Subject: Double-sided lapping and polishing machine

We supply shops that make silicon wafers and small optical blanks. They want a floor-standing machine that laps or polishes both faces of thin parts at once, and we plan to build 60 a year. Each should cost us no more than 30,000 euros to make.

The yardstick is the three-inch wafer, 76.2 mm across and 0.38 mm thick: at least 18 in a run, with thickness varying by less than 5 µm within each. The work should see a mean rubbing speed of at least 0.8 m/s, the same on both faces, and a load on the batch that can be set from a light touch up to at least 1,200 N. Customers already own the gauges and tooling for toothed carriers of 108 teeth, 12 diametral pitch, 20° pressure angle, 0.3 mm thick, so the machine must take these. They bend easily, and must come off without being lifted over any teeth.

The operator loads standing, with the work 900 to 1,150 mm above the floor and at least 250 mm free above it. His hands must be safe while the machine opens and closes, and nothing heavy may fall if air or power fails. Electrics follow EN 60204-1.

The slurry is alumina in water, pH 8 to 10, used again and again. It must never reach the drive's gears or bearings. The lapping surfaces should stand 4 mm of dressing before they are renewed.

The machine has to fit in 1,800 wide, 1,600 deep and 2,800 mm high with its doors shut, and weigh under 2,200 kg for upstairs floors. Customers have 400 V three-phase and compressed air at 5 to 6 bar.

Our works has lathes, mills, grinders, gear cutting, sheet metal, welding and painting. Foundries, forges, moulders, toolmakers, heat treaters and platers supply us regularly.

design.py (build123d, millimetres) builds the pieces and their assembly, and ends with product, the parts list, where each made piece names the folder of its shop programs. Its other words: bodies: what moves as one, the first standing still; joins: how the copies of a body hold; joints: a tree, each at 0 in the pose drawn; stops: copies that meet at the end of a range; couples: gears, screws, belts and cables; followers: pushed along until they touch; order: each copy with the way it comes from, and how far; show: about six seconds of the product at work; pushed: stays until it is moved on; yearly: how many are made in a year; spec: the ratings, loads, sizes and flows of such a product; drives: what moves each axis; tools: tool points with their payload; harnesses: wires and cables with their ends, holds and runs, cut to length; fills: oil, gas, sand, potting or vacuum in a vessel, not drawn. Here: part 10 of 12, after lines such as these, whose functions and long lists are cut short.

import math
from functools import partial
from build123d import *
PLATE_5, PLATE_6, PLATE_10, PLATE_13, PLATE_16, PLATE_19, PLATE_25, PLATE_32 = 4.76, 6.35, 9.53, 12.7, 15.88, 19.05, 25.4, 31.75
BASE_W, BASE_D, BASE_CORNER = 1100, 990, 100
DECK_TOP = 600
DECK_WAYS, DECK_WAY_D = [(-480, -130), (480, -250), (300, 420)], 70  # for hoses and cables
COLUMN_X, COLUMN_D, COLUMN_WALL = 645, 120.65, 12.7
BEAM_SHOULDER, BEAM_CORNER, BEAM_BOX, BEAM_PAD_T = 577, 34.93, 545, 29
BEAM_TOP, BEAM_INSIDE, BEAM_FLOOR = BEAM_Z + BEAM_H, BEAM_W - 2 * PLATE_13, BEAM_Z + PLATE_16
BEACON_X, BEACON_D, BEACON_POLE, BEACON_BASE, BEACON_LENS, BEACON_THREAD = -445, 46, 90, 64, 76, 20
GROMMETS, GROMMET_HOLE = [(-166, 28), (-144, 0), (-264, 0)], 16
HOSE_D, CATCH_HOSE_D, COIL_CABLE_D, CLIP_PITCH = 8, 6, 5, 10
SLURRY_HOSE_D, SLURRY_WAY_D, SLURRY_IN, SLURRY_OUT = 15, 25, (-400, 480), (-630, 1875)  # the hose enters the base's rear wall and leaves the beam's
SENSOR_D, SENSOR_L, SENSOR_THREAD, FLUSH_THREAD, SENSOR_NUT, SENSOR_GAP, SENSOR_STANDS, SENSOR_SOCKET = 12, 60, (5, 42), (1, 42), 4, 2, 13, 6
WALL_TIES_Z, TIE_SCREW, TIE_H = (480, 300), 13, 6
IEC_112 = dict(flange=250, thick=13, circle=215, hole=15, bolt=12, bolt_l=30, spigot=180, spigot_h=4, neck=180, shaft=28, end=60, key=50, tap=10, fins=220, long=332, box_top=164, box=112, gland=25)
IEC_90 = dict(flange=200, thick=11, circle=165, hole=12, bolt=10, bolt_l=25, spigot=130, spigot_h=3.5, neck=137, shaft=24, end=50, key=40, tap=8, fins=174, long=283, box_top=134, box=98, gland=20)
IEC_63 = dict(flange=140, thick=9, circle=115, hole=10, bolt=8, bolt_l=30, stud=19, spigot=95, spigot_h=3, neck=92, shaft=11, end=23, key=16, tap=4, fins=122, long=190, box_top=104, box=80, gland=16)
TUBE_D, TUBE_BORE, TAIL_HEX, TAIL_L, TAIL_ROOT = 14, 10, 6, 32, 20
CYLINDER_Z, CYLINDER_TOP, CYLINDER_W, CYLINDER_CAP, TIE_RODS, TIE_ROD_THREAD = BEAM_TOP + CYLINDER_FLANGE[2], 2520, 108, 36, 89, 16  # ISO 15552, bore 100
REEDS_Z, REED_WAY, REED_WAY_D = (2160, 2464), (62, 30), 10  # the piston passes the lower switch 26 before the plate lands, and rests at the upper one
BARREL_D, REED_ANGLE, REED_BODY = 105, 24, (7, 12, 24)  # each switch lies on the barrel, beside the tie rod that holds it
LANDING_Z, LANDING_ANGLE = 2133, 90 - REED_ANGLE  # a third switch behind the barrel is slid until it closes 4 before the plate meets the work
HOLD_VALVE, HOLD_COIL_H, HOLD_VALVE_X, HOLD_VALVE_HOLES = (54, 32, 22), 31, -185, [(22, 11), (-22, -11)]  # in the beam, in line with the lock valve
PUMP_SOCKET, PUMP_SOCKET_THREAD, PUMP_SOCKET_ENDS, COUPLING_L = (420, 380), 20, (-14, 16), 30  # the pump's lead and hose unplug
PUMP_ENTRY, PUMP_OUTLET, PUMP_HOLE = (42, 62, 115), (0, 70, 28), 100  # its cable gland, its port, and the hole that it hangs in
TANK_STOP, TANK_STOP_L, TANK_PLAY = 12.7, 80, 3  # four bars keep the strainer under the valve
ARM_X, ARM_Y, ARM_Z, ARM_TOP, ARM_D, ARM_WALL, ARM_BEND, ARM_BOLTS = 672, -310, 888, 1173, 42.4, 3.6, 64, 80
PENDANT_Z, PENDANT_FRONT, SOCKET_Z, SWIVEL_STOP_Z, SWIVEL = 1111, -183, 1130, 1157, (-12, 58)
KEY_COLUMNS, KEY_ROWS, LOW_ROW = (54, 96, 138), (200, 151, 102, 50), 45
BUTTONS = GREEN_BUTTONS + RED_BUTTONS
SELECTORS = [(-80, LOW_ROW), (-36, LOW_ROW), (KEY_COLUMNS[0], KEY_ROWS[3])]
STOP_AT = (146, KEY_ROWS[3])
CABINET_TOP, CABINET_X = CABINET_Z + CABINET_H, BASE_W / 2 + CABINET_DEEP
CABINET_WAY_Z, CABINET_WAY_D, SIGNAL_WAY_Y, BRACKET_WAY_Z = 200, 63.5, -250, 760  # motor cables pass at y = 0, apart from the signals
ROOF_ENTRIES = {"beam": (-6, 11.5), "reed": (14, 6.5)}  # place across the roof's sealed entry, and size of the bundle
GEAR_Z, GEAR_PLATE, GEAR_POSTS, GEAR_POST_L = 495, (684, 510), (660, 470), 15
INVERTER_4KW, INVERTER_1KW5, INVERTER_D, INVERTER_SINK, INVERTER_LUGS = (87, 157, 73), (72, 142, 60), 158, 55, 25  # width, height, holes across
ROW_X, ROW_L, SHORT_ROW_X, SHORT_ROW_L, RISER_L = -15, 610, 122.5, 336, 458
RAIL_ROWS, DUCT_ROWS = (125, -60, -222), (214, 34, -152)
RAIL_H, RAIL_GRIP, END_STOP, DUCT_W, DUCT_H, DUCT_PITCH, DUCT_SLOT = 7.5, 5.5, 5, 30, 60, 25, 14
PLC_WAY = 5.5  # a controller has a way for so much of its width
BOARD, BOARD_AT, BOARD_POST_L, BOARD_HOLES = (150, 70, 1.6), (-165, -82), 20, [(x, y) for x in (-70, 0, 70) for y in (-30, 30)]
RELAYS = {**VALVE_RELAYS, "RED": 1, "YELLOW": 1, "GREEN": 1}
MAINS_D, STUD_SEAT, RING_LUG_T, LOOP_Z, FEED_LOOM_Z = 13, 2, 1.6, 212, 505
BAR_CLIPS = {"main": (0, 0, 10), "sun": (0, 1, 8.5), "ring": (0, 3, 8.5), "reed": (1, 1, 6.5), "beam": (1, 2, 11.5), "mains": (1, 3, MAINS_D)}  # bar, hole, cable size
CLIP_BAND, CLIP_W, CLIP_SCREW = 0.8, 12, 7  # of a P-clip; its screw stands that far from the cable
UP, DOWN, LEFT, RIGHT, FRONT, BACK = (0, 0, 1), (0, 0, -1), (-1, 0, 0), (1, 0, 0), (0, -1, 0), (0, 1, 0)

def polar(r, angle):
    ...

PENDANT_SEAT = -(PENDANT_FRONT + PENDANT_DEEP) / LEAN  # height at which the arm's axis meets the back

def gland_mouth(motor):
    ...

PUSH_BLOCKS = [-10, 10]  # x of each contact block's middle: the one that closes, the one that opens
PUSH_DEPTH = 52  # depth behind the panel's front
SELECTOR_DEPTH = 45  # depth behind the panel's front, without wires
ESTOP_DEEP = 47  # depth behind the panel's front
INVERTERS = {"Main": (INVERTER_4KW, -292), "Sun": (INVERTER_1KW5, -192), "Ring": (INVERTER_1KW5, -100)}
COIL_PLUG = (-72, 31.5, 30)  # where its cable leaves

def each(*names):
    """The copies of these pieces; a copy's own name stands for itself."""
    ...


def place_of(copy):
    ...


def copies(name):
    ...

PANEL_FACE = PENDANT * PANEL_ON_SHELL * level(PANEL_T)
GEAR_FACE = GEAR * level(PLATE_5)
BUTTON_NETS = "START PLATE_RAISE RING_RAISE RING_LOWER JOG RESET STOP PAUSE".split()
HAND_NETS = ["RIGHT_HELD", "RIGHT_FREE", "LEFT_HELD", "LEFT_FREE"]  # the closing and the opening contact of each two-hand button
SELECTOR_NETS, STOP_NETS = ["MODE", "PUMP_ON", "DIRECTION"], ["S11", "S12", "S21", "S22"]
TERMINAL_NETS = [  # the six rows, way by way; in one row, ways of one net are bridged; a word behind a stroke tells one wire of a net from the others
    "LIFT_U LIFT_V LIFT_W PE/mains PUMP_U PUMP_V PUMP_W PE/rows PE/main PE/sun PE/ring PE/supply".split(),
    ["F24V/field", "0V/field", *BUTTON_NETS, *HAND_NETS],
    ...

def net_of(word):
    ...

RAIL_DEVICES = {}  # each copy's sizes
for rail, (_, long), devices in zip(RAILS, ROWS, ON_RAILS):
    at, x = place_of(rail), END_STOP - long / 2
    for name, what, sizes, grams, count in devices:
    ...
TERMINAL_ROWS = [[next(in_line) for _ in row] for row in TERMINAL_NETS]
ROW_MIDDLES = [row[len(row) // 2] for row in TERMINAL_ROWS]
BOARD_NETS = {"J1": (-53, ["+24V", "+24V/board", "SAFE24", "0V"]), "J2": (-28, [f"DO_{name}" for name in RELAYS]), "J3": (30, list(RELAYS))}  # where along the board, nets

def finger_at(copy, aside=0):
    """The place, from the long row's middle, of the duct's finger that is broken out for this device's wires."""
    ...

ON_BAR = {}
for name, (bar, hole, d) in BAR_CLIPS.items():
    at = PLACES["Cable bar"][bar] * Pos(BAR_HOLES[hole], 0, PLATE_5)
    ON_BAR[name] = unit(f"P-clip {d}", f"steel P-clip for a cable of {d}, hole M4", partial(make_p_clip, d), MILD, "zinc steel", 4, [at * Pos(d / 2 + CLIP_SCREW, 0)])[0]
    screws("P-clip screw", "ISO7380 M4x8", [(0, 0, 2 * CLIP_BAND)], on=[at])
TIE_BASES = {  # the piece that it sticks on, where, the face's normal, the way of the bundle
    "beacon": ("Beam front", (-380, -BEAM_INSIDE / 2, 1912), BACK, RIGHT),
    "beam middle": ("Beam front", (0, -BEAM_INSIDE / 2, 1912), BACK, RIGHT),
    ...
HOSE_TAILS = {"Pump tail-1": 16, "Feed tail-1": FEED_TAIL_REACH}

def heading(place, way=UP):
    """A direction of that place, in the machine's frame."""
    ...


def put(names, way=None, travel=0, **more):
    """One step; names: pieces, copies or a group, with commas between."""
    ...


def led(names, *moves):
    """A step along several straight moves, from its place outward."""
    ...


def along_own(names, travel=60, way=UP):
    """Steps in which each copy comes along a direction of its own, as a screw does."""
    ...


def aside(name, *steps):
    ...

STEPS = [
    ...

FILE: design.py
    aside("pump", put("Pump bridge"), along_own("Bridge screw", 25), put("Slurry pump", UP, 200), along_own("Pump screw", 25), put("Bypass tee", BACK, 30), put("Pump coupling, Pump tail", BACK, 30), put("Stirring pipe", DOWN, 40)),
    aside("tank", put("Tank trough"), along_own("Tank end", 30), put("@pump", UP, 200), put("Strainer", UP, 90)), led("@tank", (0, 0, TANK_STOP + 3), (0, 400, 0)),
    along_own("Slurry hose end", 40), along_own("Slurry hose clamp-2, Slurry hose clamp-1", 30),
]

# ================================================================ hoses and wiring
# Supplies: 400 V three-phase, 20 A, through mains gland, isolator and main breaker; 24 V, 4 A, from the power supply behind its own breaker, and as F24V through a 2 A fuse; air at 6 bar through inlet and service unit.
# The emergency stop, or a hatch taken off, reaches the safety relay on two channels, and this stops each motor in two ways: it drops the main contactor, which feeds them all,
# and it drops SAFE24, which feeds the inverters' safe torque off, the small contactors' coils and the valves. Lock valve and hold valve shut, and the catch goes in.
# The plate moves, up or down, only while both hands hold their buttons, pressed within 0.5 s (ISO 13851 type IIIC). The two-hand relay reads a closing and an opening contact of each, and has a contact
# for each of two valves in series; it starts again only if both poppets have reported shut. The controller can shut the valves, but never open them. Within 4 of the work both channels of the
# landing switch stand in for the hands, so that the regulator sets the load in lapping; both must open at each lift.
# The cabinet opens only with a key, and all its switchgear is finger-safe, EN 60204-1 6.2.2 a; five earth terminals part the 400 V ways from the 24 V ones.
# Air: no pressure ever reaches the cap side, which breathes through its flow control, hose and filter; the plate sinks by its weight alone.
# The load regulator is always supplied, and feeds or relieves the rod side through the hold valve, and the throttle and lock valve on the cylinder's port. 1.9 bar carries the 145 kg that hang on the rod, and each bar is 736 N:
# 2.3 bar raises the plate at 60 mm/s; at 1.7 bar it sinks at 45 mm/s, and meets the work or a hand with 170 N; in lapping the controller steps the pressure down.
# If the hose bursts, the throttle holds the plate to 130 mm/s until the regulator's falling pressure signal shuts the lock valve.
# The load regulator takes only oil-free air: the service unit ends in a mist separator, and cylinders and valves are greased for life.
# Two meter-out throttles hold the catch to 150 mm/s, so that its 1.3 kg arrive with 0.015 J; the cylinder bears 0.2.
# Hoses climb the left column and cables the right one

SENSOR_NETS = dict(zip(("TURNS", "RING_UP", "RING_DOWN"), each("Revolution sensor", "Ring sensor")))
CORE_COLOURS = "white brown green yellow grey pink blue red black violet orange turquoise white-green brown-green".split()
LEAD_COLOURS, PHASE_COLOURS = ["brown", "blue", "black"], ["brown", "black", "grey", "green-yellow"]
WIRED = "Mains gland nut-1"  # the cabinet is wired once this is in


def point_on(copy, point):
    return list((place_of(copy) * Pos(*point)).position)


def end_on(copy, by, point, way, **more):
    """A harness end at a point of that copy, in the piece's own coordinates."""
    return {"on": copy, "by": by, "at": point_on(copy, point), "out": heading(place_of(copy), way), **more}


def on_pins(copy, pins, way):
    """Ferrules at those points of that copy."""
    middle = sum((Vector(p) for p in pins.values()), Vector()) / len(pins)
    return end_on(copy, "ferrule", middle, way, pins={str(pin): point_on(copy, p) for pin, p in pins.items()}, fitted_in_place=True)


def wire_entry(copy, side, way=1):
    """Of a rail device, on its upper (1) or lower (-1) side."""
    w, h, d, *more = RAIL_DEVICES[copy]
    count, pitch, z = (more[2], w / more[2], 0.55 * more[1] + RAIL_GRIP - 1) if more else (w // PLC_WAY, 5.08, d / 2)
    return (way - (count + 1) / 2) * pitch, side * h / 2, z


def on_ways(copy, side, ways):
    return on_pins(copy, {way: wire_entry(copy, side, way) for way in ways}, (0, side, 0))


def on_terminals(row, side, ways):
    """Ferrules in those terminals of a row."""
    terminals = {way: TERMINAL_ROWS[row - 1][way - 1] for way in ways}
    middle = ROW_MIDDLES[row - 1] if side > 0 else terminals[ways[len(ways) // 2]]
    return on_pins(middle, {way: (place_of(middle).inverse() * place_of(copy) * Pos(wire_entry(copy, side))).position for way, copy in terminals.items()}, (0, side, 0))


def under_terminals(row, first, last):
    return {f"X{row}": on_terminals(row, -1, range(first, last + 1))}


def under_inverter(name, x, z, pins, pitch=8):
    return on_pins(*each(f"{name} inverter"), {pin: (x + (k - (len(pins) - 1) / 2) * pitch, (INVERTER_LUGS - INVERTERS[name][0][1]) / 2, z) for k, pin in enumerate(pins)}, FRONT)


def on_elbow(copy):
    return end_on(copy, "fitting", (16, 0, 14), RIGHT)


def on_sensor(copy):
    return end_on(copy, "M12 4", (0, 0, SENSOR_SOCKET - SENSOR_L), DOWN, keyed="numbered sleeves")


def on_stud(number, way, name="Earth stud"):
    copy = f"{name}-{number}"
    return {"on": copy, "by": "ring M6", "at": point_on(copy, (0, 0, STUD_SEAT)), "out": list(way), "row": heading(place_of(copy))}


def in_beam_top(copy, at):
    return {"by": copy, "at": [*at, BEAM_TOP - PLATE_16 / 2], "along": list(DOWN)}


def in_clip(copy, side):
    return {"by": copy, "at": point_on(copy, (0, side * CLIP_PITCH / 2, 7)), "along": heading(place_of(copy), RIGHT)}


def on_bar(name):
    return {"bar": {"by": ON_BAR[name], "at": point_on(ON_BAR[name], (0, 0, CLIP_BAND + BAR_CLIPS[name][2] / 2)), "along": list(UP)}}


def in_roof(name):
    return {"roof": {"by": "Roof grommet-1", "at": [COLUMN_X, ROOF_ENTRIES[name][0], CABINET_TOP], "along": list(DOWN)}}


def tied_to(copy, d):
    """A tie round a bundle of that diameter and a tie mount or base."""
    return {"tie": copy, "at": point_on(copy, (0, 0, TIE_H + d / 2)), "along": heading(place_of(copy), RIGHT)}


def on_bases(d, *names):
    return {name: tied_to(f"Tie base-{list(TIE_BASES).index(name) + 1}", d) for name in names}


def down_left_column(x, y):
    """A hose's way from the beam to the back of the deck, that far off the column's middle."""
    return [[-BEAM_BOX, y, 1862 - x], [x + 5 - COLUMN_X, y, 1790], [x - COLUMN_X, y, 900], [-BASE_W / 2, y, BRACKET_WAY_Z + x], [-460 - y, 130, 690 + x]]


def into_cabinet(y, z):
    """Through the base's right wall at y, that far above the middle of the way."""
    return [[x, y, CABINET_WAY_Z + z] for x in (BASE_W / 2 - 20, BASE_W / 2 + 15)]


def tied(*way):
    return {"via": list(way), "cover": "ties"}


def dressed(*way):
    return {"via": list(way), "dressed": True}


def span(a, b, more=0):
    """The length of wire between two holds or ends."""
    return round(math.dist(a["at"], b["at"]) + more)


def lead(kind, d, end, row, first, amps, colours=LEAD_COLOURS[:2], pins="1234"):
    """A cable from an end to the ways of a terminal row, from the first on."""
    cores = [[net_of(TERMINAL_NETS[row - 1][way - 1]), pin, str(way), colour, amps * (colour != "green-yellow")] for way, (pin, colour) in enumerate(zip(pins, colours), first)]
    return {"kind": kind, "d": d, "from": end, "to": f"X{row}", "cores": cores}


def sensor_lead(end, row, first):
    return lead("black 3x0.34 cable", 4.3, end, row, first, 0.02, LEAD_COLOURS, "134")


def interlock_lead(end, row, first):
    """Both safety outputs, pins 2 and 4, go to the safety relay."""
    return lead("black 4x0.34 cable", 4.7, end, row, first, 0.02, ["brown", "white", "blue", "black"])


def hose(name, d, source, sink, way, holds=None, after="Lift throttle-1", kind=None):
    return {"name": name, "after": after, "ends": {"from": source, "to": sink}, "holds": holds or {}, "runs": [["from", *way, "to"]],
            "cables": [{"kind": kind or f"black PU hose {d}x{d // 2 + 1}", "d": d, "from": "from", "to": "to"}]}


def on_motor(name, motor):
    return end_on(*each(f"{name} motor"), "screw", gland_mouth(motor), RIGHT, pitch=4, fitted_in_place=True)


def inverter_cable(name, motor, kind, amps, *way, holds):
    pins = ["U", "V", "W", "PE"]
    cores = [[pin if pin == "PE" else f"{name.upper()}_{pin}", pin, pin, colour, amps * (pin != "PE")] for pin, colour in zip(pins, PHASE_COLOURS)]
    return {"name": f"{name} motor cable", "after": WIRED, "ends": {"inverter": under_inverter(name, 0, 140, pins), "motor": on_motor(name, motor)},
            "holds": {**holds, **on_bar(name.lower())}, "runs": [["motor", *way, "inverter"]], "cables": [{"kind": kind, "from": "inverter", "to": "motor", "cores": cores}]}


HOSES = [
    hose("Inlet hose", HOSE_D, end_on("Air inlet-1", "fitting", (0, 0, -24), DOWN), end_on("Air set fitting-2", "fitting", (0, 0, 16), UP), [145], after="Air inlet-1"),
    hose("Regulator supply hose", HOSE_D, end_on("Air distributor-1", "fitting", (0, 22, 19), BACK), end_on("Air set fitting-1", "fitting", (0, 0, 16), UP), [350, [60, 476, 715], [-20, 440, 700], [-70, 425, 635]], after="Air inlet-1"),
    hose("Catch supply hose", HOSE_D, end_on("Air distributor-1", "fitting", (-22, 0, 19), LEFT), on_elbow("Air set elbow-2"), [210, [118, 430, 645], [100, 475, 655], [85, 460, 697]], after="Air inlet-1"),
    hose("Cap side hose", HOSE_D, end_on("Flow control-1", "fitting", (28, 0, 13), RIGHT), on_elbow("Breather elbow-1"),
         [558, [-86, 4, 2369], [-135, 12, 2244], [-177, 20, 2131], [-186, 25, 2055], "beam", 2080, [-240, 26, 1878], *down_left_column(-9, 12), "deck", 380, [-260, 435, 625], [-170, 452, 650]],
         {"beam": {**in_beam_top("Hose grommet-1", GROMMETS[0]), "along": [0.2, 0, -1]}, "deck": in_clip("Lift hose clip-1", 1)}),
    hose("Rod side hose", HOSE_D, on_elbow("Lift throttle-1"), on_elbow("Air set elbow-3"), [26, "beam", 101], {"beam": in_beam_top("Hose grommet-2", GROMMETS[1])}),
    hose("Load hose", HOSE_D, end_on("Air set fitting-3", "fitting", (0, 0, 16), UP), on_elbow("Air set elbow-1"), [1915, *down_left_column(9, 12), "deck", 270, [-290, 385, 670], [-255, 410, 705]],
         {"deck": in_clip("Lift hose clip-1", -1)}),
    hose("Catch draw hose", CATCH_HOSE_D, on_elbow("Catch throttle-1"), on_elbow("Catch valve elbow-1"), [162, "beam", 2195, [-150, -60, 1860], *down_left_column(9, -12), "deck", 492, [-250, 462, 660], [-40, 456, 665]],
         {"beam": in_clip("Catch hose clip-1", -1), "deck": in_clip("Catch hose clip-2", 1)}),
    hose("Catch set hose", CATCH_HOSE_D, on_elbow("Catch throttle-2"), on_elbow("Catch valve elbow-2"), [252, "beam", 2195, [-150, -65, 1875], *down_left_column(-9, -12), "deck", 482, [-250, 462, 612], [-40, 456, 630]],
         {"beam": in_clip("Catch hose clip-1", 1), "deck": in_clip("Catch hose clip-2", -1)}),
    hose("Slurry hose", SLURRY_HOSE_D, *(end_on(tail, "fitting", (TAIL_ROOT + TAIL_L, 0, reach), RIGHT) for tail, reach in HOSE_TAILS.items()),
         [775, [-250, 740, 440], "base", 305, "slurry left", 1760, [-460, 60, 520], [-445, 0, 680], *down_left_column(0, 0)[3:0:-1], "beam", 285, [-560, 160, 1880], "slurry beam", 730, [-130, 122, 1885], [-30, 122, 2020]],
         {**on_bases(SLURRY_HOSE_D, "slurry left", "slurry beam"), **{name: {"by": copy, "at": point_on(copy, (0, 0, -PLATE_16 / 2)), "along": list(BACK)} for name, copy in zip(("base", "beam"), each("Slurry grommet"))}},
         "Slurry hose clamp-1", f"white braided silicone hose {SLURRY_HOSE_D}x{TUBE_BORE}"),
]

COIL_LEAD, REED_LEAD = ("grey 2x0.5 cable", COIL_CABLE_D), ("grey 2x0.14 cable", 2.8)
FIELD_CABLES = [
    {"name": "Mains cable", "after": WIRED,
     "ends": {"mains": {"by": "open", "at": point_on("Mains gland-1", (0, 0, 70)), "out": list(FRONT)}, "isolator": on_pins("Isolator body-1", {k: (12 * k - 30, -29, -45) for k in (1, 2, 3, 4)}, FRONT)},
     "holds": {"gland": {"by": "Mains gland-1", "at": point_on("Mains gland-1", (0, 0, 10)), "along": list(FRONT)}, **on_bar("mains")},
     "runs": [["mains", 60, "gland", 415, [700, 300, 215], [702, 262, 300], "bar", 180, "isolator"]],
     "cables": [{"kind": "4x4 cable", "d": MAINS_D, "from": "mains", "to": "isolator",
                 "cores": [[net, str(k), str(k), colour, 16 * (net != "PE")] for k, (net, colour) in enumerate(zip(("MAINS_1", "MAINS_2", "MAINS_3", "PE"), PHASE_COLOURS), 1)]}]},
    *({"name": f"{name} earth wire", "after": after, "ends": {"from": source, "to": stud}, "runs": [["from", *way, "to"]], "wires": [["PE", f"from.{pin}", "to.1", "4 mm2 green-yellow flex"]]}
      for name, after, source, pin, stud, way in (
          ("Cabinet", WIRED, on_terminals(5, -1, [16]), 16, on_stud(1, FRONT), [182, [605, 226, 185], [635, 275, 166]]),
          ("Base", WIRED, on_terminals(1, -1, [12]), 12, on_stud(2, FRONT), [330, [600, -85, 210], [595, -25, 215], *into_cabinet(0, 22)[::-1], [485, 10, 150]]),
          ("Door", "@door", on_stud(5, (*polar(1, -45), 0)), 1, on_stud(3, DOWN), [310, [725, 250, 170], [765, 250, 200], [780, 275, 242]]),
          ("Panel", *each("Swivel friction screw"), on_stud(6, heading(PANEL_FACE, BACK)), 1, on_stud(1, heading(PANEL_FACE, BACK), "Panel stud"), [190]))),
    inverter_cable("Main", IEC_112, "4x2.5 screened cable", 8.5, 360, [-510, -184, 270], "main far", 410, [-170, -65, 140], "main middle", 350, [98, -90, 140], "main near", 815, [440, -110, 140],
                   *into_cabinet(-16, -14), [690, -90, 195], [712, -270, 300], "bar", 119, holds=on_bases(10.1, "main far", "main middle", "main near")),
    inverter_cable("Sun", IEC_90, "4x1.5 screened cable", 3.5, 335, [465, 265, 280], "sun", 690, [462, 50, 175], *into_cabinet(16, -14), [680, -10, 220], [712, -170, 315], "bar", 127, holds=on_bases(8.5, "sun")),
    inverter_cable("Ring", IEC_90, "4x1.5 screened cable", 3.5, 485, [290, -450, 330], [420, -400, 190], "ring", 765, [450, -70, 185], *into_cabinet(0, -22), [670, 15, 225], [712, -80, 335], "bar", 127,
                   holds=on_bases(8.5, "ring")),
    {"name": "Lift motor cable", "after": WIRED, "ends": {"motor": on_motor("Lift", IEC_63), **under_terminals(1, 1, 4)}, "holds": on_bases(8, "lift far", "lift middle", "lift near"),
     "runs": [["motor", 390, [-140, -345, 280], "lift far", 205, "lift middle", 325, [100, -105, 145], "lift near", 655, [430, -135, 170], [475, -40, 205], *into_cabinet(-16, 6), [640, -50, 200], [620, -140, 175], "X1"]],
     "cables": [lead("4x1.5 cable", 8, "motor", 1, 1, 0.6, PHASE_COLOURS)]},
    {"name": "Pump lead", "after": "Slurry hose clamp-1",
     "ends": {"motor": end_on("Slurry pump-1", "screw", PUMP_ENTRY, RIGHT, pitch=4, fitted_in_place=True), "plug": end_on("Pump socket-1", "M12 power 4", (0, 0, PUMP_SOCKET_ENDS[1]), UP)},
     "runs": [["motor", 315, [400, 700, 380], "plug"]],
     "cables": [{"kind": "4x1.5 cable", "d": 8, "from": "plug", "to": "motor",
                 "cores": [[net, str(k), str(k), colour, 0.4 * (net != "PE")] for k, (net, colour) in enumerate(zip(("PUMP_U", "PUMP_V", "PUMP_W", "PE"), PHASE_COLOURS), 1)]}]},
    {"name": "Pump cable", "after": WIRED, "ends": {"socket": end_on("Pump socket-1", "lead", (0, 0, PUMP_SOCKET_ENDS[0]), DOWN), **under_terminals(1, 5, 8)}, "holds": on_bases(8, "pump", "pump floor"),
     "runs": [["socket", 210, "pump", 560, [505, 120, 270], [485, 30, 215], *into_cabinet(10, 6), [620, -5, 190], "pump floor", 145, [625, -130, 172], "X1"]],
     "cables": [lead("4x1.5 cable", 8, "socket", 1, 5, 0.4, PHASE_COLOURS)]},
    {"name": "Fan cable", "after": "Filter fan-1",
     "ends": {**{name: on_pins(copy, {1: (55, -55, -75), 2: (55, -49, -75)}, DOWN) for name, copy in zip(("fan", "upper fan"), each("Filter fan"))}, **under_terminals(5, 14, 15)},
     "runs": [["upper fan", 200, [645, 275, 345], "fan", 210, [650, 245, 222], [620, 207, 195], "X5"]],
     "cables": [lead(*COIL_LEAD, "fan", 5, 14, 0.4),
                {"kind": COIL_LEAD[0], "d": COIL_CABLE_D, "from": "upper fan", "to": "fan", "cores": [["F24V", "1", "1", "brown", 0.2], ["0V", "2", "2", "blue", 0.2]]}]},
    {"name": "Sensor cables", "after": WIRED,
     "ends": {**{net: on_sensor(copy) for net, copy in SENSOR_NETS.items()}, "hatch": on_sensor("Hatch interlock sensor-1"), **under_terminals(5, 1, 13)},
     "holds": {**{f"t{k}": tied_to(copy, 10.5) for k, copy in enumerate(each("Tie mount"), 1)}, **on_bases(10.5, "sensor floor")},
     "runs": [["RING_UP", 250, [-365, -30, 715], "t1"], ["RING_DOWN", 205, [-350, -30, 675], "t1"], ["TURNS", 386, [-345, 105, 715], [-385, 20, 660], "t1"], ["hatch", 290, [295, -320, 730], [325, -255, 635], "t5"],
              tied("t1", 200, "t2", 235, "t3", 230, "t4", 180, "t5", 235, [*DECK_WAYS[1], DECK_TOP - 10], "t6", 190, "t7",
                   512, [515, SIGNAL_WAY_Y, 235], [BASE_W / 2, SIGNAL_WAY_Y, CABINET_WAY_Z + 2], [700, -235, 170], [750, -130, 168], "sensor floor", 310, [715, 35, 195], [665, 105, 205], [625, 160, 198], "X5")],
     "cables": [*(sensor_lead(net, 5, 3 * k + 1) for k, net in enumerate(SENSOR_NETS)), interlock_lead("hatch", 5, 10)]},
    {"name": "Air set cables", "after": WIRED,
     "ends": {"catch": end_on("Catch valve-1", "lead", COIL_PLUG, UP),
              "regulator": end_on("Load regulator-1", "M12 4", (0, 98, 27), BACK), "pressure": end_on("Pressure switch-1", "lead", (0, 0, 50), UP), "hatch": on_sensor("Hatch interlock sensor-2"),
              **under_terminals(6, 1, 12)},
     "holds": {**on_bases(5.2, "valves"), **on_bases(10.5, "air set"), **on_bases(12, "right rear", "right front", "air set low", "air set floor")},
     "runs": [["catch", 275, [70, 468, 815], "air set"], ["pressure", 185, [140, 450, 830], "air set"],
              ["regulator", 215, [-170, 450, 850], "valves"], ["hatch", 330, [350, 355, 785], [480, 385, 800], "right rear"],
              tied("valves", 300, "air set", 430, [470, 440, 840], "right rear", 440, "right front", 400, [490, -232, 600], "air set low",
                   595, [490, -230, 250], *into_cabinet(SIGNAL_WAY_Y + 11, -9), [690, -205, 185], "air set floor", 411, [700, 155, 170], [650, 244, 172], "X6")],
     "cables": [lead(*COIL_LEAD, "catch", 6, 1, 0.13), lead("4x0.25 screened cable", 5.2, "regulator", 6, 3, 0.13, ["brown", "white", "blue", "black"]),
                lead(*COIL_LEAD, "pressure", 6, 7, 0.01), interlock_lead("hatch", 6, 9)]},
    {"name": "Beam cables", "after": "Beacon base-1",
     "ends": {"coil": end_on("Lock valve coil-1", "screw", (-18.5, 0, 24), LEFT, pitch=2, fitted_in_place=True), "lamps": end_on("Beacon base-1", "screw", (0, 0, BEACON_POLE), DOWN, pitch=2, fitted_in_place=True),
              **{name: end_on(copy, "lead", (20.5, 0, -12), DOWN) for name, copy in zip(("set", "drawn"), each("Catch switch"))},
              "hold": end_on("Hold valve-1", "lead", (0, 0, HOLD_VALVE[2] + HOLD_COIL_H), UP), **under_terminals(3, 11, 18), **under_terminals(4, 1, 8)},
     "holds": {"grommet": in_beam_top("Cable grommet-1", GROMMETS[2]), **on_bases(5, "beacon", "catch"), **on_bases(11.5, "beam middle", "beam right", "cabinet top", "cabinet floor"), **on_bar("beam"), **in_roof("beam")},
     "runs": [["coil", 182, [-184, 0, 2028], [-229, 0, 2005], "grommet", 320, [-220, -40, 1895], "beam middle"], ["set", 146, "catch", 130, "beam right"], ["drawn", 100, "catch"],
              ["hold", 225, [-172, -22, 1902], [-100, -62, 1912], "beam middle"],
              ["lamps", 260, [BEACON_X, 0, 1925], [BEACON_X, -40, 1895], "beacon", 390, "beam middle", 510, [300, -45, 1890], "beam right"],
              tied("beam right", 1245, [580, 0, 1856], [COLUMN_X, 0, 1790], "roof", 195, [675, 35, 752], "cabinet top", 335, [710, 200, 720], "bar",
                   385, [735, 250, 240], "cabinet floor", 236, [715, 118, 195], [660, 86, 195], "X4"), ["cabinet floor", 290, [690, 60, 185], [620, 45, 190], "X3"]],
     "cables": [*(lead("grey 4x0.34 cable", COIL_CABLE_D, valve, 3, first, 0.2, ["black", "blue", "brown", "white"]) for valve, first in (("coil", 11), ("hold", 15))),
                lead(*REED_LEAD, "set", 4, 1, 0.01), lead(*REED_LEAD, "drawn", 4, 3, 0.01), lead("grey 4x0.25 cable", 5, "lamps", 4, 5, 0.05, ["red", "yellow", "green", "blue"])]},
    {"name": "Reed cables", "after": "Reed switch-1",
     "ends": {**{name: end_on(copy, "lead", (*polar((BARREL_D + REED_BODY[0]) / 2, angle), -REED_BODY[2] / 2), DOWN)
                 for name, copy, angle in zip(("down", "up", "landed"), each("Reed switch", "Landing switch"), (REED_ANGLE, REED_ANGLE, LANDING_ANGLE))}, **under_terminals(4, 9, 15)},
     "holds": {**{name: {"tie": "Cylinder tie rod-4", "at": at, "along": list(DOWN)} for name, at in (("rod", [53.5, 43, 2055]), ("middle", [51.5, 50.5, 2210]), ("high", [52.5, 45, 2350]))}, **on_bases(6.5, "reed beam", "reed floor"), **on_bar("reed"), **in_roof("reed")},
     "runs": [["up", 103, "high", 140, "middle", 157, [53, 52, 2160], "rod"], ["landed", 82, [36, 56, 2096], [51, 52, 2078], "rod"],
              ["down", 97, "rod", 550, [*REED_WAY, CYLINDER_Z], [*REED_WAY, 1925], [300, 45, 1870], "reed beam", 1280, [580, 16, 1856], [COLUMN_X, 14, 1790], "roof", 360, [670, 100, 700], "bar",
               380, [715, 125, 230], "reed floor", 120, "X4"]],
     "cables": [lead(*REED_LEAD, "up", 4, 9, 0.01), lead(*REED_LEAD, "down", 4, 11, 0.01), lead("grey 3x0.14 cable", 3, "landed", 4, 13, 0.01, ["brown", "white", "black"])]},
]


def chained(stations, wire_of):
    """Wires that join the pins of each word from station to station."""
    pins = {}
    for name, words in stations.items():
        for pin, word in words.items():
            pins.setdefault(word, []).append(f"{name}.{pin}")
    return [[net_of(word), a, b, *wire_of(word)] for word, found in pins.items() for a, b in zip(found, found[1:])]


def pendant_cables():
    """Three cables come up the arm; their cores run on as a tied loom behind the buttons."""
    def contact(copy, net, x, y, deep):
        return net, {1: "F24V", 2: net}, on_pins(copy, {1: (x, -y, 2 - deep), 2: (x, y, 2 - deep)}, DOWN)

    nets = [HAND_NETS[:2], HAND_NETS[2:], *([net] for net in BUTTON_NETS)]
    keys = {at: [contact(copy, net, x, 14, PUSH_DEPTH) for net, x in zip(used, PUSH_BLOCKS)] for at, used, copy in zip(BUTTONS, nets, each("Button contacts"))}
    keys |= {at: [contact(copy, net, 0, 15, SELECTOR_DEPTH)] for at, net, copy in zip(SELECTORS, SELECTOR_NETS, each("Selector contacts"))}
    keys[STOP_AT] = [("emergency", dict(enumerate(STOP_NETS, 1)), on_pins("Emergency stop contacts-1", dict(enumerate([(x, y, 1 - ESTOP_DEEP) for x in (-5, 5) for y in (-14, 14)], 1)), DOWN))]
    screen = dict(enumerate(("F24V", "0V", "PE", "PANEL_A", "PANEL_B"), 1))
    cores = dict(enumerate(map(net_of, TERMINAL_NETS[1] + TERMINAL_NETS[2][:10]), 1))
    ends = {"cores": {"by": "strip", "at": [ARM_X, ARM_Y, PENDANT_Z + PENDANT_SEAT + 10], "along": list(UP), "body": "pendant"}, **under_terminals(2, 1, 14), **under_terminals(3, 1, 10),
            "screen": on_pins("Touch panel-1", {pin: (5 * pin - 80, -50, -36) for pin in screen}, DOWN), "earth": on_stud(4, heading(PANEL_FACE, RIGHT))}
    holds, stations, loom = on_bases(14, "arm", "pendant low", "pendant floor"), {"earth": {1: "PE"}, "cores": cores}, ["cores"]
    runs = [["cores", 660, [ARM_X, ARM_Y, ARM_Z + ARM_BEND], [ARM_X - ARM_BEND, ARM_Y, ARM_Z], [525, ARM_Y, ARM_Z], [480, -305, 835], "arm", 360, [490, -268, 600], "pendant low",
             460, [490, -275, 250], *into_cabinet(SIGNAL_WAY_Y - 11, -9), [650, -245, 175], "pendant floor", 200, [660, -90, 180], "X2"], ["pendant floor", 290, [670, -30, 168], [630, 5, 172], "X3"]]
    for row, side in zip((*KEY_ROWS, LOW_ROW), (1, -1, 1, -1, -1)):
        for at in sorted((at for at in keys if at[1] == row), reverse=side < 0):
            tie = f"at {keys[at][0][0]}"
            holds[tie] = {"at": list((PANEL_FACE * Pos(at[0] - 5 - 15 * side, row + 20, -86)).position), "along": heading(PANEL_FACE, (side, 0, 0)), "body": "pendant"}
            loom += [span((ends | holds)[loom[-1]], holds[tie], 3), tie]
            for name, words, end in keys[at]:
                stations[name], ends[name] = words, end
                runs.append([tie, span(holds[tie], end), name])
    pins = [str(pin) for pin in cores]
    return {"name": "Pendant cables", "after": each("Swivel friction screw")[0], "ends": ends, "holds": holds, "runs": [*runs, ["cores", 70, "earth"], tied(*loom, 70, "screen")],
            "wires": chained({**stations, "screen": screen}, lambda word: ["0.25 mm2 green-yellow" if word == "PE" else "0.25 mm2 blue", 0.4 if word.endswith("V") else 0.01]),
            "cables": [lead("grey 14x0.25 cable", 7.8, "cores", 2, 1, 0.1, CORE_COLOURS, pins), lead("grey 7x0.25 cable", 6, "cores", 3, 1, 0.05, CORE_COLOURS[:7], pins[14:]),
                       lead("3x0.25 screened cable", 5, "cores", 3, 8, 0.01, ["white", "brown", "green-yellow"], pins[21:])]}


# The mounting plate's wiring, way by way from the left; a dash is a free way. Phases are counted on behind each switch or breaker.
PANEL_NETS = {  # upper side, lower side
    "Main breaker-1": ("1L1 1L2 1L3", "2L1 2L2 2L3"),
    "Supply breaker-1": ("3L1 3L2", "2L1 2L2"),
    "Main contactor-1": ("4L1 4L2 4L3 S33 0V", "2L1 2L2 2L3 S34 MAIN_ON"),  # three poles, a contact that opens, the coil
    "Inverter breaker-1": ("4L1 4L2 4L3", "5L1 5L2 5L3"),
    "Motor breaker-1": ("4L1 4L2 4L3", "6L1 6L2 6L3"),
    "Motor breaker-2": ("4L1 4L2 4L3", "7L1 7L2 7L3"),
    "Power supply-1": ("3L1 3L2 PE/supply", "+24V/field +24V 0V/field 0V"),
    "Safety relay-1": ("+24V 0V +24V/board SAFE24 SAFE_OK S33 FRONT_SHUT_1 FRONT_SHUT_2", "S11 S12 S21 S22 S34 MAIN_ON REAR_SHUT_1 REAR_SHUT_2"),
    "Two-hand relay-1": ("+24V 0V HANDS_ON - - LOCK LOCK_COIL HOLD_COIL", f"{' '.join(HAND_NETS)} LOCK_SHUT HOLD_SHUT LANDED_1 LANDED_2"),  # LOCK feeds its two contacts
    "Controller-1": (f"+24V 0V - - {' '.join(BUTTON_NETS + SELECTOR_NETS)} HANDS_ON SAFE_OK", f"- SAFE24 DO_UP DO_DOWN DO_PUMP - +24V/board {' '.join(f'DO_{name}' for name in RELAYS)} - - - - - PANEL_A PANEL_B"),  # two groups of outputs
    "Digital module-1": ("0V CATCH_SET CATCH_DRAWN PLATE_UP PLATE_DOWN", "- TURNS RING_UP RING_DOWN AIR_OK"),
    "Analogue module-1": ("+24V 0V", "- LOAD_SET LOAD_IS"),
    "Small contactor-1": ("6L1 6L2 6L3 DO_DOWN 0V/field", "LIFT_U LIFT_V LIFT_W DOWN_COIL UP_COIL"),  # each of the reversing pair opens the other's coil
    "Small contactor-2": ("6L3 6L2 6L1 DO_UP 0V/field", "LIFT_U LIFT_V LIFT_W UP_COIL DOWN_COIL"),
    "Small contactor-3": ("7L1 7L2 7L3 - 0V/field", "PUMP_U PUMP_V PUMP_W - DO_PUMP"),
    "Field fuse-1": ("+24V/field F24V/field",),  # guards the thin leads of sensors, fans and pendant
}
INVERTER_NETS = {"Main": "4L1 4L2 4L3 PE/main", "Sun": "5L1 5L2 5L3 PE/sun", "Ring": "5L1 5L2 5L3 PE/ring"}
TORQUE_OFF = {"STO": "SAFE24", "COM": "0V"}  # on each inverter's control terminals
EARTH_LINK = ["0V>PE", "X5.15", "X1.12", "1.5 mm2 green-yellow", 0]  # an earth fault on 24 V blows the fuse, and starts nothing, EN 60204-1
POWER_WIRES = {"1L": (4, 16), "2L": (4, 16), "3L": (1.5, 0.5), "4L": (4, 16), "5L": (1.5, 7), "6L": (1.5, 0.6), "7L": (1.5, 0.4), "LIFT_": (1.5, 0.6), "PUMP_": (1.5, 0.4)}  # mm2, amps


def panel_wire(word):
    if word[:-1] in POWER_WIRES:
        size, amps = POWER_WIRES[word[:-1]]
        return f"{size} mm2 black 600 V", amps
    if net_of(word) == "PE":
        return f"{4 if word in ('PE/mains', 'PE/rows', 'PE/main') else 1.5} mm2 green-yellow", 0
    return ("0.75 mm2 blue", 2) if net_of(word) in ("+24V", "F24V", "0V") else ("0.5 mm2 blue", 0.2)


def numbered(words):
    return {way: word for way, word in enumerate(words, 1) if word != "-"}


def panel_wiring():
    """One tree: the riser joins the three ducts; the middle one runs on to the inverters, and the lower one round to the small contactors' lower sides. Each branch leaves by the nearest gap."""
    upper, middle, lower, loop = ducts = [], [], [], []
    for copy, sides in PANEL_NETS.items():
        rail = RAIL_ROWS.index(round(place_of(copy).position.Z - GEAR_Z))
        for side, words, duct in zip((1, -1), sides, ducts[rail:]):
            ways = numbered(words.split())
            duct.append((f"{copy} {'top' if side > 0 else 'bottom'}", ways, on_ways(copy, side, ways)))
    for row, words in enumerate(TERMINAL_NETS, 1):
        ways = numbered("-" if word in ("F24V", "0V") else word for word in words)
        lower.append((f"X{row}", ways, on_terminals(row, 1, ways)))
    lower += [(ref, numbered(words), {"at": point_on("Relay board-1", (x, -BOARD[1] / 2, 0))}) for ref, (x, words) in BOARD_NETS.items()]
    feed = numbered("1L1 1L2 1L3 PE/mains".split())
    stations, ends = {"isolator": feed}, {"isolator": on_pins("Isolator body-1", {k: (12 * k - 30, 29, -45) for k in feed}, BACK)}
    depth, riser = GEAR_FACE.position.X + DUCT_H / 2, place_of("Riser duct-1").position.Y
    high, mid, low = (GEAR_Z + row for row in DUCT_ROWS)
    holds, runs, trunks = {name: {"at": [depth, riser, z - 50], "along": list(DOWN)} for name, z in (("riser top", high), ("riser", mid))}, [], []
    for name, words in INVERTER_NETS.items():  # their loom hangs in front of the heat sinks' air way
        end = under_inverter(name, 0, 72, (1, 2, 3, 4))
        end["pins"] |= under_inverter(name, 0, 86, TORQUE_OFF, 5)["pins"]
        stations[f"{name} inverter"], ends[f"{name} inverter"] = numbered(words.split()) | TORQUE_OFF, end
        holds[f"{name} feed"] = {"at": [end["at"][0], end["at"][1], FEED_LOOM_Z], "along": list(FRONT)}
    main_feed = holds.pop("Main feed")["at"]
    runs += [dressed(f"{name} feed", span(holds[f"{name} feed"], ends[f"{name} inverter"], -2), f"{name} inverter") for name in ("Sun", "Ring")]
    for label, members, z, side in (("upper", upper, high, 1), ("middle", middle, mid, 1), ("lower", lower, low, -1), ("loop", loop, LOOP_Z, 1)):
        trunk = []
        for name, words, end in sorted(members, key=lambda member: side * member[2]["at"][1]):
            gap = finger_at("Relay board-1", BOARD_NETS[name][0]) if name in BOARD_NETS else finger_at(end["on"])
            branch = f"{label} {gap:.0f}"
            if branch not in holds:
                holds[branch] = {"at": [depth, ROW_X + gap, z], "along": [0, side, 0]}
                trunk += [span(holds[trunk[-1]], holds[branch]), branch] if trunk else [branch]
            runs.append(dressed(branch, span(holds[branch], end, -2), name))
            stations[name], ends[name] = words, {"board": "Relay board-1", "ref": name} if name in BOARD_NETS else end
        trunks.append(trunk)
    upper, middle, lower, loop = trunks
    for trunk, duct, z, corner in ((upper, "Upper duct-1", high, "riser top"), (middle, "Middle duct-1", mid, "riser")):
        runs += [tied(*trunk[:3]), dressed(*trunk[2:-2]), {"via": trunk[-3:], "in": duct}, dressed(trunk[-1], span(holds[trunk[-1]], holds[corner], 22), [depth, riser, z], corner)]
    runs += [{**dressed("riser top", high - mid, "riser", span(holds["riser"], holds[lower[0]], 14), [depth, riser, low], lower[0]), "in": "Riser duct-1"},
             {"via": lower[:3], "in": "Lower duct-1"}, dressed(*lower[2:]), tied(lower[-1], 255, [depth, -345, low - 20], [depth, -345, LOOP_Z + 20], *loop),
             tied(middle[0], 108, [depth + 2, -52, mid], "Ring feed", span(holds["Ring feed"], holds["Sun feed"]), "Sun feed", 135, [main_feed[0], main_feed[1] + 20, FEED_LOOM_Z + 3], "Main inverter"),
             tied("isolator", 275, [700, 335, 765], [615, riser, 765], [depth, riser, 715], "riser top")]
    return {"name": "Panel wiring", "after": WIRED, "ends": ends, "holds": holds, "runs": runs, "wires": [*chained(stations, panel_wire), EARTH_LINK]}


BUS_STATIONS = ["controller", "Ring", "Sun", "Main"]

DRIVE_BUS = {"name": "Drive bus", "after": "Row duct lid-1",  # RS-485
             "ends": {"controller": on_pins("Controller-1", {1: (-48, 25, 60), 2: (-43, 25, 60)}, BACK), **{name: under_inverter(name, 20, 110, (1, 2), 5) for name in INVERTERS}},
             "runs": [["controller", 235, [665, 55, 515], [682, -50, 520], "Ring", 140, "Sun", 145, "Main"]],
             "cables": [{"kind": "violet 2x0.25 screened cable", "d": 4.5, "from": a, "to": b, "cores": [["BUS_A", "1", "1", "white", 0.05], ["BUS_B", "2", "2", "brown", 0.05]]}
                        for a, b in zip(BUS_STATIONS, BUS_STATIONS[1:])]}
# Load                            Fed or read by                              Cable
# Main motor 4 kW, 8.5 A          main inverter                               Main motor cable
# Sun and ring motors 1.5 kW      inverter breaker, an inverter each          Sun motor cable, Ring motor cable
# Lift motor 0.18 kW, 0.6 A       motor breaker 1, small contactors 1 and 2   Lift motor cable, X1
# Slurry pump 120 W, 0.4 A        motor breaker 2, small contactor 3          Pump cable, X1; socket, Pump lead
# Catch valve 3 W                 relay board, on the safety relay's 24 V     Air set cables, X6
# Lock and hold valves 5 W        relay board, then the two-hand relay        Beam cables, X3
# Their poppet switches           two-hand relay                              Beam cables, X3
# Two-hand buttons, NO and NC     two-hand relay                              Pendant cables, X2
# Landing switch, two channels    two-hand relay                              Reed cables, X4
# Beacon                          relay board                                 Beam cables, X4
# Load regulator                  F24V, analogue module                       Air set cables, X6
# Pressure switch                 digital module                              Air set cables, X6
# Catch and reed switches         digital module                              Beam cables, Reed cables, X4
# Revolution and ring sensors     digital module                              Sensor cables, X5
# Hatch sensors, two channels     safety relay                                Sensor cables, X5; Air set cables, X6
# Emergency stop, two channels    safety relay                                Pendant cables, X3
# Buttons, selectors, touch panel controller                                  Pendant cables, X2 and X3
# Filter fans 5 W                 F24V                                        Fan cable, X5
HARNESSES = [*HOSES, *FIELD_CABLES, pendant_cables(), panel_wiring(), DRIVE_BUS]

if __name__ == "__main__":
    assembly = Compound(children=[
        *copies("Floor plate"),  # Floor plate
        *copies("Front shell"),  # Front shell
        *copies("Rear shell"),  # Rear shell
        *copies("Deck"),  # Deck
        *copies("Top plate"),  # Top plate
        *copies("Drive rail"),  # Drive rail
        *copies("Left cheek"),  # Left cheek
        *copies("Right cheek"),  # Right cheek
        *copies("Left bracket back"),  # Left bracket back
        *copies("Right bracket back"),  # Right bracket back
        *copies("Column pad"),  # Column pad
        *copies("Foot base"),  # Foot base
        *copies("Foot stud"),  # Foot stud
        *copies("Foot nut"),  # Foot nut
        *copies("Hatch panel"),  # Hatch panel
        *copies("Cover screw"),  # Cover screw
        *copies("Hatch pull"),  # Hatch pull
        *copies("Table"),  # Table
        *copies("Table rim"),  # Table rim
        *copies("Table collar"),  # Table collar
        *copies("Table screw seal"),  # Table screw seal
        *copies("Table screw"),  # Table screw
        *copies("Spindle housing"),  # Spindle housing
        *copies("Cap screw M12x40"),  # Cap screw M12x40
        *copies("Grease nipple"),  # Grease nipple
        *copies("Set screw M6x10"),  # Set screw M6x10
        *copies("Spindle"),  # Spindle
        *copies("Taper bearing cup"),  # Taper bearing cup
        *copies("Taper bearing cone"),  # Taper bearing cone
        *copies("Lower taper bearing cup"),  # Lower taper bearing cup
        *copies("Lower taper bearing cone"),  # Lower taper bearing cone
        *copies("Lower wheel"),  # Lower wheel
        *copies("Spindle nut"),  # Spindle nut
        *copies("Key 20x50"),  # Key 20x50
        *copies("Plate support"),  # Plate support
        *copies("Bonded seal M10"),  # Bonded seal M10
        *copies("Support screw"),  # Support screw
        *copies("Dowel 10x30"),  # Dowel 10x30
        *copies("Stainless screw M10x20"),  # Stainless screw M10x20
        *copies("Drive pin"),  # Drive pin
        *copies("Lower plate"),  # Lower plate
        *copies("Plate plug"),  # Plate plug
        *copies("Sun shaft"),  # Sun shaft
        *copies("Sun wheel"),  # Sun wheel
        *copies("Sun hub"),  # Sun hub
        *copies("Sun gear"),  # Sun gear
        *copies("Sun gear screw"),  # Sun gear screw
        *copies("Key 12x32"),  # Key 12x32
        *copies("Key 12x36"),  # Key 12x36
        *copies("Shaft circlip 58"),  # Shaft circlip 58
        *copies("Sun hub screw"),  # Sun hub screw
        *copies("Bearing 6012 inner"),  # Bearing 6012 inner
        *copies("Bearing 6012 outer"),  # Bearing 6012 outer
        *copies("Shaft circlip 60"),  # Shaft circlip 60
        *copies("Needle bearing"),  # Needle bearing
        *copies("Drum shaft"),  # Drum shaft
        *copies("Drum wheel"),  # Drum wheel
        *copies("Drum"),  # Drum
        *copies("Key 10x36"),  # Key 10x36
        *copies("Key 12x56"),  # Key 12x56
        *copies("Bearing 6008 inner"),  # Bearing 6008 inner
        *copies("Bearing 6008 outer"),  # Bearing 6008 outer
        *copies("Bore circlip 68"),  # Bore circlip 68
        *copies("Seal sleeve"),  # Seal sleeve
        *copies("Bearing 6207 inner"),  # Bearing 6207 inner
        *copies("Bearing 6207 outer"),  # Bearing 6207 outer
        *copies("Drum spacer"),  # Drum spacer
        *copies("Drum plug"),  # Drum plug
        *copies("End washer"),  # End washer
        *copies("Spring washer"),  # Spring washer
        *copies("Hexagon screw M12x30"),  # Hexagon screw M12x30
        *copies("Spindle seal"),  # Spindle seal
        *copies("Lower wheel seal"),  # Lower wheel seal
        *copies("Sun race seal"),  # Sun race seal
        *copies("Sun shaft seal"),  # Sun shaft seal
        *copies("V-ring"),  # V-ring
        *copies("Drum shaft seal"),  # Drum shaft seal
        *copies("Lift sleeve"),  # Lift sleeve
        *copies("Sleeve wiper"),  # Sleeve wiper
        *copies("Lift nut"),  # Lift nut
        *copies("Nut keeper"),  # Nut keeper
        *copies("Keeper screw"),  # Keeper screw
        *copies("Guide screw"),  # Guide screw
        *copies("Ring bowl"),  # Ring bowl
        *copies("Ring wheel"),  # Ring wheel
        *copies("Ring wheel screw"),  # Ring wheel screw
        *copies("Ring shim"),  # Ring shim
        *copies("Ring gear"),  # Ring gear
        *copies("Ring gear screw"),  # Ring gear screw
        *copies("Bearing 61840 inner"),  # Bearing 61840 inner
        *copies("Bearing 61840 outer"),  # Bearing 61840 outer
        *copies("Shaft circlip 200"),  # Shaft circlip 200
        *copies("Lift flag"),  # Lift flag
        *copies("Button screw M5x10"),  # Button screw M5x10
        *copies("Sensor stand"),  # Sensor stand
        *copies("Cap screw M6x16"),  # Cap screw M6x16
        *copies("Inductive sensor"),  # Inductive sensor
        *copies("Hatch interlock sensor"),  # Hatch interlock sensor
        *copies("Sensor nut"),  # Sensor nut
        *copies("Tie mount"),  # Tie mount
        *copies("Button screw M4x8"),  # Button screw M4x8
        *copies("Basin floor"),  # Basin floor
        *copies("Basin outer wall"),  # Basin outer wall
        *copies("Basin inner wall"),  # Basin inner wall
        *copies("Basin lug"),  # Basin lug
        *copies("Drain pipe"),  # Drain pipe
        *copies("Basin plug"),  # Basin plug
        *copies("Basin post"),  # Basin post
        *copies("Outlet pipe"),  # Outlet pipe
        *copies("Outlet flange"),  # Outlet flange
        *copies("Stainless screw M8x20"),  # Stainless screw M8x20
        *copies("Drain hose"),  # Drain hose
        *copies("Hose clamp"),  # Hose clamp
        *copies("Diverter valve"),  # Diverter valve
        *copies("Diverter lever"),  # Diverter lever
        *copies("Tank shelf"),  # Tank shelf
        *copies("Button screw M8x16"),  # Button screw M8x16
        *copies("Tank trough"),  # Tank trough
        *copies("Tank end"),  # Tank end
        *copies("Pump bridge"),  # Pump bridge
        *copies("Stainless screw M6x16"),  # Stainless screw M6x16
        *copies("Tank stop"),  # Tank stop
        *copies("Pump socket"),  # Pump socket
        *copies("Slurry pump"),  # Slurry pump
        *copies("Strainer"),  # Strainer
        *copies("Bypass tee"),  # Bypass tee
        *copies("Stirring pipe"),  # Stirring pipe
        *copies("Main gearbox"),  # Main gearbox
        *copies("Main gearbox output"),  # Main gearbox output
        *copies("Main gearbox worm"),  # Main gearbox worm
        *copies("Main motor"),  # Main motor
        *copies("Main motor cowl"),  # Main motor cowl
        *copies("Main motor shaft"),  # Main motor shaft
        *copies("Side gearbox"),  # Side gearbox
        *copies("Side gearbox output"),  # Side gearbox output
        *copies("Side gearbox worm"),  # Side gearbox worm
        *copies("Side motor"),  # Side motor
        *copies("Side motor cowl"),  # Side motor cowl
        *copies("Side motor shaft"),  # Side motor shaft
        *copies("Side motor bolt"),  # Side motor bolt
        *copies("Lift gearbox"),  # Lift gearbox
        *copies("Lift gearbox output"),  # Lift gearbox output
        *copies("Lift gearbox worm"),  # Lift gearbox worm
        *copies("Lift motor"),  # Lift motor
        *copies("Lift motor cowl"),  # Lift motor cowl
        *copies("Lift motor shaft"),  # Lift motor shaft
        *copies("Lift motor stud"),  # Lift motor stud
        *copies("Lift motor nut"),  # Lift motor nut
        *copies("Main drive base"),  # Main drive base
        *copies("Side drive base"),  # Side drive base
        *copies("Main gearbox screw"),  # Main gearbox screw
        *copies("Base washer"),  # Base washer
        *copies("Side gearbox screw"),  # Side gearbox screw
        *copies("Main countershaft"),  # Main countershaft
        *copies("Drum pinion"),  # Drum pinion
        *copies("Main pinion"),  # Main pinion
        *copies("Target screw"),  # Target screw
        *copies("Sun countershaft"),  # Sun countershaft
        *copies("Sun pinion"),  # Sun pinion
        *copies("Pinion spacer"),  # Pinion spacer
        *copies("Ring countershaft"),  # Ring countershaft
        *copies("Ring stub shaft"),  # Ring stub shaft
        *copies("Muff coupling"),  # Muff coupling
        *copies("Set screw M8x8"),  # Set screw M8x8
        *copies("Key 8x63"),  # Key 8x63
        *copies("Ring pinion"),  # Ring pinion
        *copies("Pinion nut"),  # Pinion nut
        *copies("Lift shaft"),  # Lift shaft
        *copies("Lift pinion"),  # Lift pinion
        *copies("Hub screw"),  # Hub screw
        *copies("Key 12x63"),  # Key 12x63
        *copies("Key 10x50"),  # Key 10x50
        *copies("Key 6x40"),  # Key 6x40
        *copies("Key 5x25"),  # Key 5x25
        *copies("Flange bearing"),  # Flange bearing
        *copies("Flange bearing ring"),  # Flange bearing ring
        *copies("Flange bearing insert"),  # Flange bearing insert
        *copies("Flange bearing bolt"),  # Flange bearing bolt
        *copies("Flange bearing dowel"),  # Flange bearing dowel
        *copies("Idler"),  # Idler
        *copies("Idler stud"),  # Idler stud
        *copies("Idler stud screw"),  # Idler stud screw
        *copies("Bearing 6205 inner"),  # Bearing 6205 inner
        *copies("Bearing 6205 outer"),  # Bearing 6205 outer
        *copies("Bore circlip 52"),  # Bore circlip 52
        *copies("Bearing nut"),  # Bearing nut
        *copies("Lift spacer"),  # Lift spacer
        *copies("Lift gearbox screw"),  # Lift gearbox screw
        *copies("Lift shaft bush"),  # Lift shaft bush
        *copies("Lift shaft washer"),  # Lift shaft washer
        *copies("Lubricator bracket"),  # Lubricator bracket
        *copies("Lubricator"),  # Lubricator
        *copies("Grease brush 66"),  # Grease brush 66
        *copies("Grease brush 83"),  # Grease brush 83
        *copies("Grease brush 47"),  # Grease brush 47
        *copies("Carrier"),  # Carrier
        *copies("Wafer"),  # Wafer
        *copies("Monitor blank"),  # Monitor blank
        *copies("Column"),  # Column
        *copies("Column flange"),  # Column flange
        *copies("Cap screw M12x30"),  # Cap screw M12x30
        *copies("Beam bottom"),  # Beam bottom
        *copies("Beam top"),  # Beam top
        *copies("Beam front"),  # Beam front
        *copies("Beam rear"),  # Beam rear
        *copies("Beam pad"),  # Beam pad
        *copies("Beam end"),  # Beam end
        *copies("Beam cover"),  # Beam cover
        *copies("Name plate"),  # Name plate
        *copies("Beacon base"),  # Beacon base
        *copies("Beacon lens"),  # Beacon lens
        *copies("Beam plug"),  # Beam plug
        *copies("Hose grommet"),  # Hose grommet
        *copies("Cable grommet"),  # Cable grommet
        *copies("Slurry grommet"),  # Slurry grommet
        *copies("Cylinder flange"),  # Cylinder flange
        *copies("Cylinder screw"),  # Cylinder screw
        *copies("Cylinder head"),  # Cylinder head
        *copies("Cylinder barrel"),  # Cylinder barrel
        *copies("Cylinder tie rod"),  # Cylinder tie rod
        *copies("Cylinder end cap"),  # Cylinder end cap
        *copies("Cylinder rod"),  # Cylinder rod
        *copies("Rod nut"),  # Rod nut
        *copies("Hanger rod"),  # Hanger rod
        *copies("Flow control"),  # Flow control
        *copies("Lock valve"),  # Lock valve
        *copies("Lock valve coil"),  # Lock valve coil
        *copies("Lift throttle"),  # Lift throttle
        *copies("Catch fork"),  # Catch fork
        *copies("Catch guide"),  # Catch guide
        *copies("Catch screw"),  # Catch screw
        *copies("Catch cylinder"),  # Catch cylinder
        *copies("Catch cylinder rod"),  # Catch cylinder rod
        *copies("Catch rod nut"),  # Catch rod nut
        *copies("Feed block"),  # Feed block
        *copies("Standpipe"),  # Standpipe
        *copies("Standpipe bush"),  # Standpipe bush
        *copies("Standpipe elbow"),  # Standpipe elbow
        *copies("Feed pipe"),  # Feed pipe
        *copies("Feed elbow"),  # Feed elbow
        *copies("Feed valve"),  # Feed valve
        *copies("Feed valve lever"),  # Feed valve lever
        *copies("Feed tee"),  # Feed tee
        *copies("Feed nozzle"),  # Feed nozzle
        *copies("Upper plate"),  # Upper plate
        *copies("Backing plate"),  # Backing plate
        *copies("Upper plate screw"),  # Upper plate screw
        *copies("Cage post"),  # Cage post
        *copies("Cage top"),  # Cage top
        *copies("Slurry trough"),  # Slurry trough
        *copies("Trough sleeve"),  # Trough sleeve
        *copies("Cage screw"),  # Cage screw
        *copies("Plate tail"),  # Plate tail
        *copies("Trough tail"),  # Trough tail
        *copies("Trough nut"),  # Trough nut
        *copies("Outer slurry tube"),  # Outer slurry tube
        *copies("Middle slurry tube"),  # Middle slurry tube
        *copies("Inner slurry tube"),  # Inner slurry tube
        *copies("Guide ring"),  # Guide ring
        *copies("Latch bracket"),  # Latch bracket
        *copies("Latch bracket screw"),  # Latch bracket screw
        *copies("Latch"),  # Latch
        *copies("Latch pin"),  # Latch pin
        *copies("Hanger housing"),  # Hanger housing
        *copies("Hanger screw"),  # Hanger screw
        *copies("Hanger bearing outer"),  # Hanger bearing outer
        *copies("Hanger bearing inner"),  # Hanger bearing inner
        *copies("Bearing retainer"),  # Bearing retainer
        *copies("Hanger rod seal"),  # Hanger rod seal
        *copies("Pendant arm"),  # Pendant arm
        *copies("Arm flange"),  # Arm flange
        *copies("Pendant socket"),  # Pendant socket
        *copies("Swivel stop screw"),  # Swivel stop screw
        *copies("Pendant shell"),  # Pendant shell
        *copies("Pendant cheek"),  # Pendant cheek
        *copies("Pendant panel"),  # Pendant panel
        *copies("Panel nut"),  # Panel nut
        *copies("Panel screw"),  # Panel screw
        *copies("Touch panel"),  # Touch panel
        *copies("Touch panel glass"),  # Touch panel glass
        *copies("Touch panel gasket"),  # Touch panel gasket
        *copies("Touch panel clamp"),  # Touch panel clamp
        *copies("Button barrel"),  # Button barrel
        *copies("Green button"),  # Green button
        *copies("Red button"),  # Red button
        *copies("Button nut"),  # Button nut
        *copies("Button contacts"),  # Button contacts
        *copies("Selector head"),  # Selector head
        *copies("Selector knob"),  # Selector knob
        *copies("Selector nut"),  # Selector nut
        *copies("Selector contacts"),  # Selector contacts
        *copies("Emergency stop body"),  # Emergency stop body
        *copies("Emergency stop"),  # Emergency stop
        *copies("Emergency stop nut"),  # Emergency stop nut
        *copies("Emergency stop contacts"),  # Emergency stop contacts
        *copies("Cabinet wall"),  # Cabinet wall
        *copies("Cabinet floor"),  # Cabinet floor
        *copies("Cabinet roof"),  # Cabinet roof
        *copies("Door stop"),  # Door stop
        *copies("Door gasket"),  # Door gasket
        *copies("Cabinet screw"),  # Cabinet screw
        *copies("Way bush"),  # Way bush
        *copies("Roof grommet"),  # Roof grommet
        *copies("Cabinet door"),  # Cabinet door
        *copies("Door filter frame"),  # Door filter frame
        *copies("Door filter mat"),  # Door filter mat
        *copies("Hinge pin half"),  # Hinge pin half
        *copies("Hinge eye half"),  # Hinge eye half
        *copies("Lock body"),  # Lock body
        *copies("Lock nut"),  # Lock nut
        *copies("Lock cam"),  # Lock cam
        *copies("Mounting plate"),  # Mounting plate
        *copies("Plate standoff"),  # Plate standoff
        *copies("Mounting plate screw"),  # Mounting plate screw
        *copies("Main inverter sink"),  # Main inverter sink
        *copies("Main inverter"),  # Main inverter
        *copies("Main inverter fan"),  # Main inverter fan
        *copies("Side inverter sink"),  # Side inverter sink
        *copies("Side inverter"),  # Side inverter
        *copies("Side inverter fan"),  # Side inverter fan
        *copies("Short top-hat rail"),  # Short top-hat rail
        *copies("Top-hat rail"),  # Top-hat rail
        *copies("Relay board"),  # Relay board
        *copies("Board standoff"),  # Board standoff
        *copies("Board screw"),  # Board screw
        *copies("Main breaker"),  # Main breaker
        *copies("Supply breaker"),  # Supply breaker
        *copies("Main contactor"),  # Main contactor
        *copies("Inverter breaker"),  # Inverter breaker
        *copies("Motor breaker"),  # Motor breaker
        *copies("Safety relay"),  # Safety relay
        *copies("Rail end stop"),  # Rail end stop
        *copies("Power supply"),  # Power supply
        *copies("Two-hand relay"),  # Two-hand relay
        *copies("Controller"),  # Controller
        *copies("Digital module"),  # Digital module
        *copies("Analogue module"),  # Analogue module
        *copies("Small contactor"),  # Small contactor
        *copies("Rail terminal"),  # Rail terminal
        *copies("Earth terminal"),  # Earth terminal
        *copies("Narrow rail terminal"),  # Narrow rail terminal
        *copies("Narrow earth terminal"),  # Narrow earth terminal
        *copies("Field fuse"),  # Field fuse
        *copies("Red bridge X3"),  # Red bridge X3
        *copies("Blue bridge X3"),  # Blue bridge X3
        *copies("Red bridge X4"),  # Red bridge X4
        *copies("Red bridge X5"),  # Red bridge X5
        *copies("Blue bridge X5"),  # Blue bridge X5
        *copies("Red bridge X6"),  # Red bridge X6
        *copies("Blue bridge X6"),  # Blue bridge X6
        *copies("Upper duct"),  # Upper duct
        *copies("Short duct lid"),  # Short duct lid
        *copies("Middle duct"),  # Middle duct
        *copies("Lower duct"),  # Lower duct
        *copies("Row duct lid"),  # Row duct lid
        *copies("Riser duct"),  # Riser duct
        *copies("Riser duct lid"),  # Riser duct lid
        *copies("Cable bar"),  # Cable bar
        *copies("Bar standoff"),  # Bar standoff
        *copies("P-clip 10"),  # P-clip 10
        *copies("P-clip 8.5"),  # P-clip 8.5
        *copies("P-clip 6.5"),  # P-clip 6.5
        *copies("P-clip 11.5"),  # P-clip 11.5
        *copies("P-clip 13"),  # P-clip 13
        *copies("Isolator plate"),  # Isolator plate
        *copies("Isolator knob"),  # Isolator knob
        *copies("Isolator body"),  # Isolator body
        *copies("Filter fan"),  # Filter fan
        *copies("Mains gland"),  # Mains gland
        *copies("Mains gland nut"),  # Mains gland nut
        *copies("Earth stud"),  # Earth stud
        *copies("Panel stud"),  # Panel stud
        *copies("Earth nut"),  # Earth nut
        *copies("Air panel"),  # Air panel
        *copies("Air service unit"),  # Air service unit
        *copies("Catch valve"),  # Catch valve
        *copies("Load regulator"),  # Load regulator
        *copies("Valve screw"),  # Valve screw
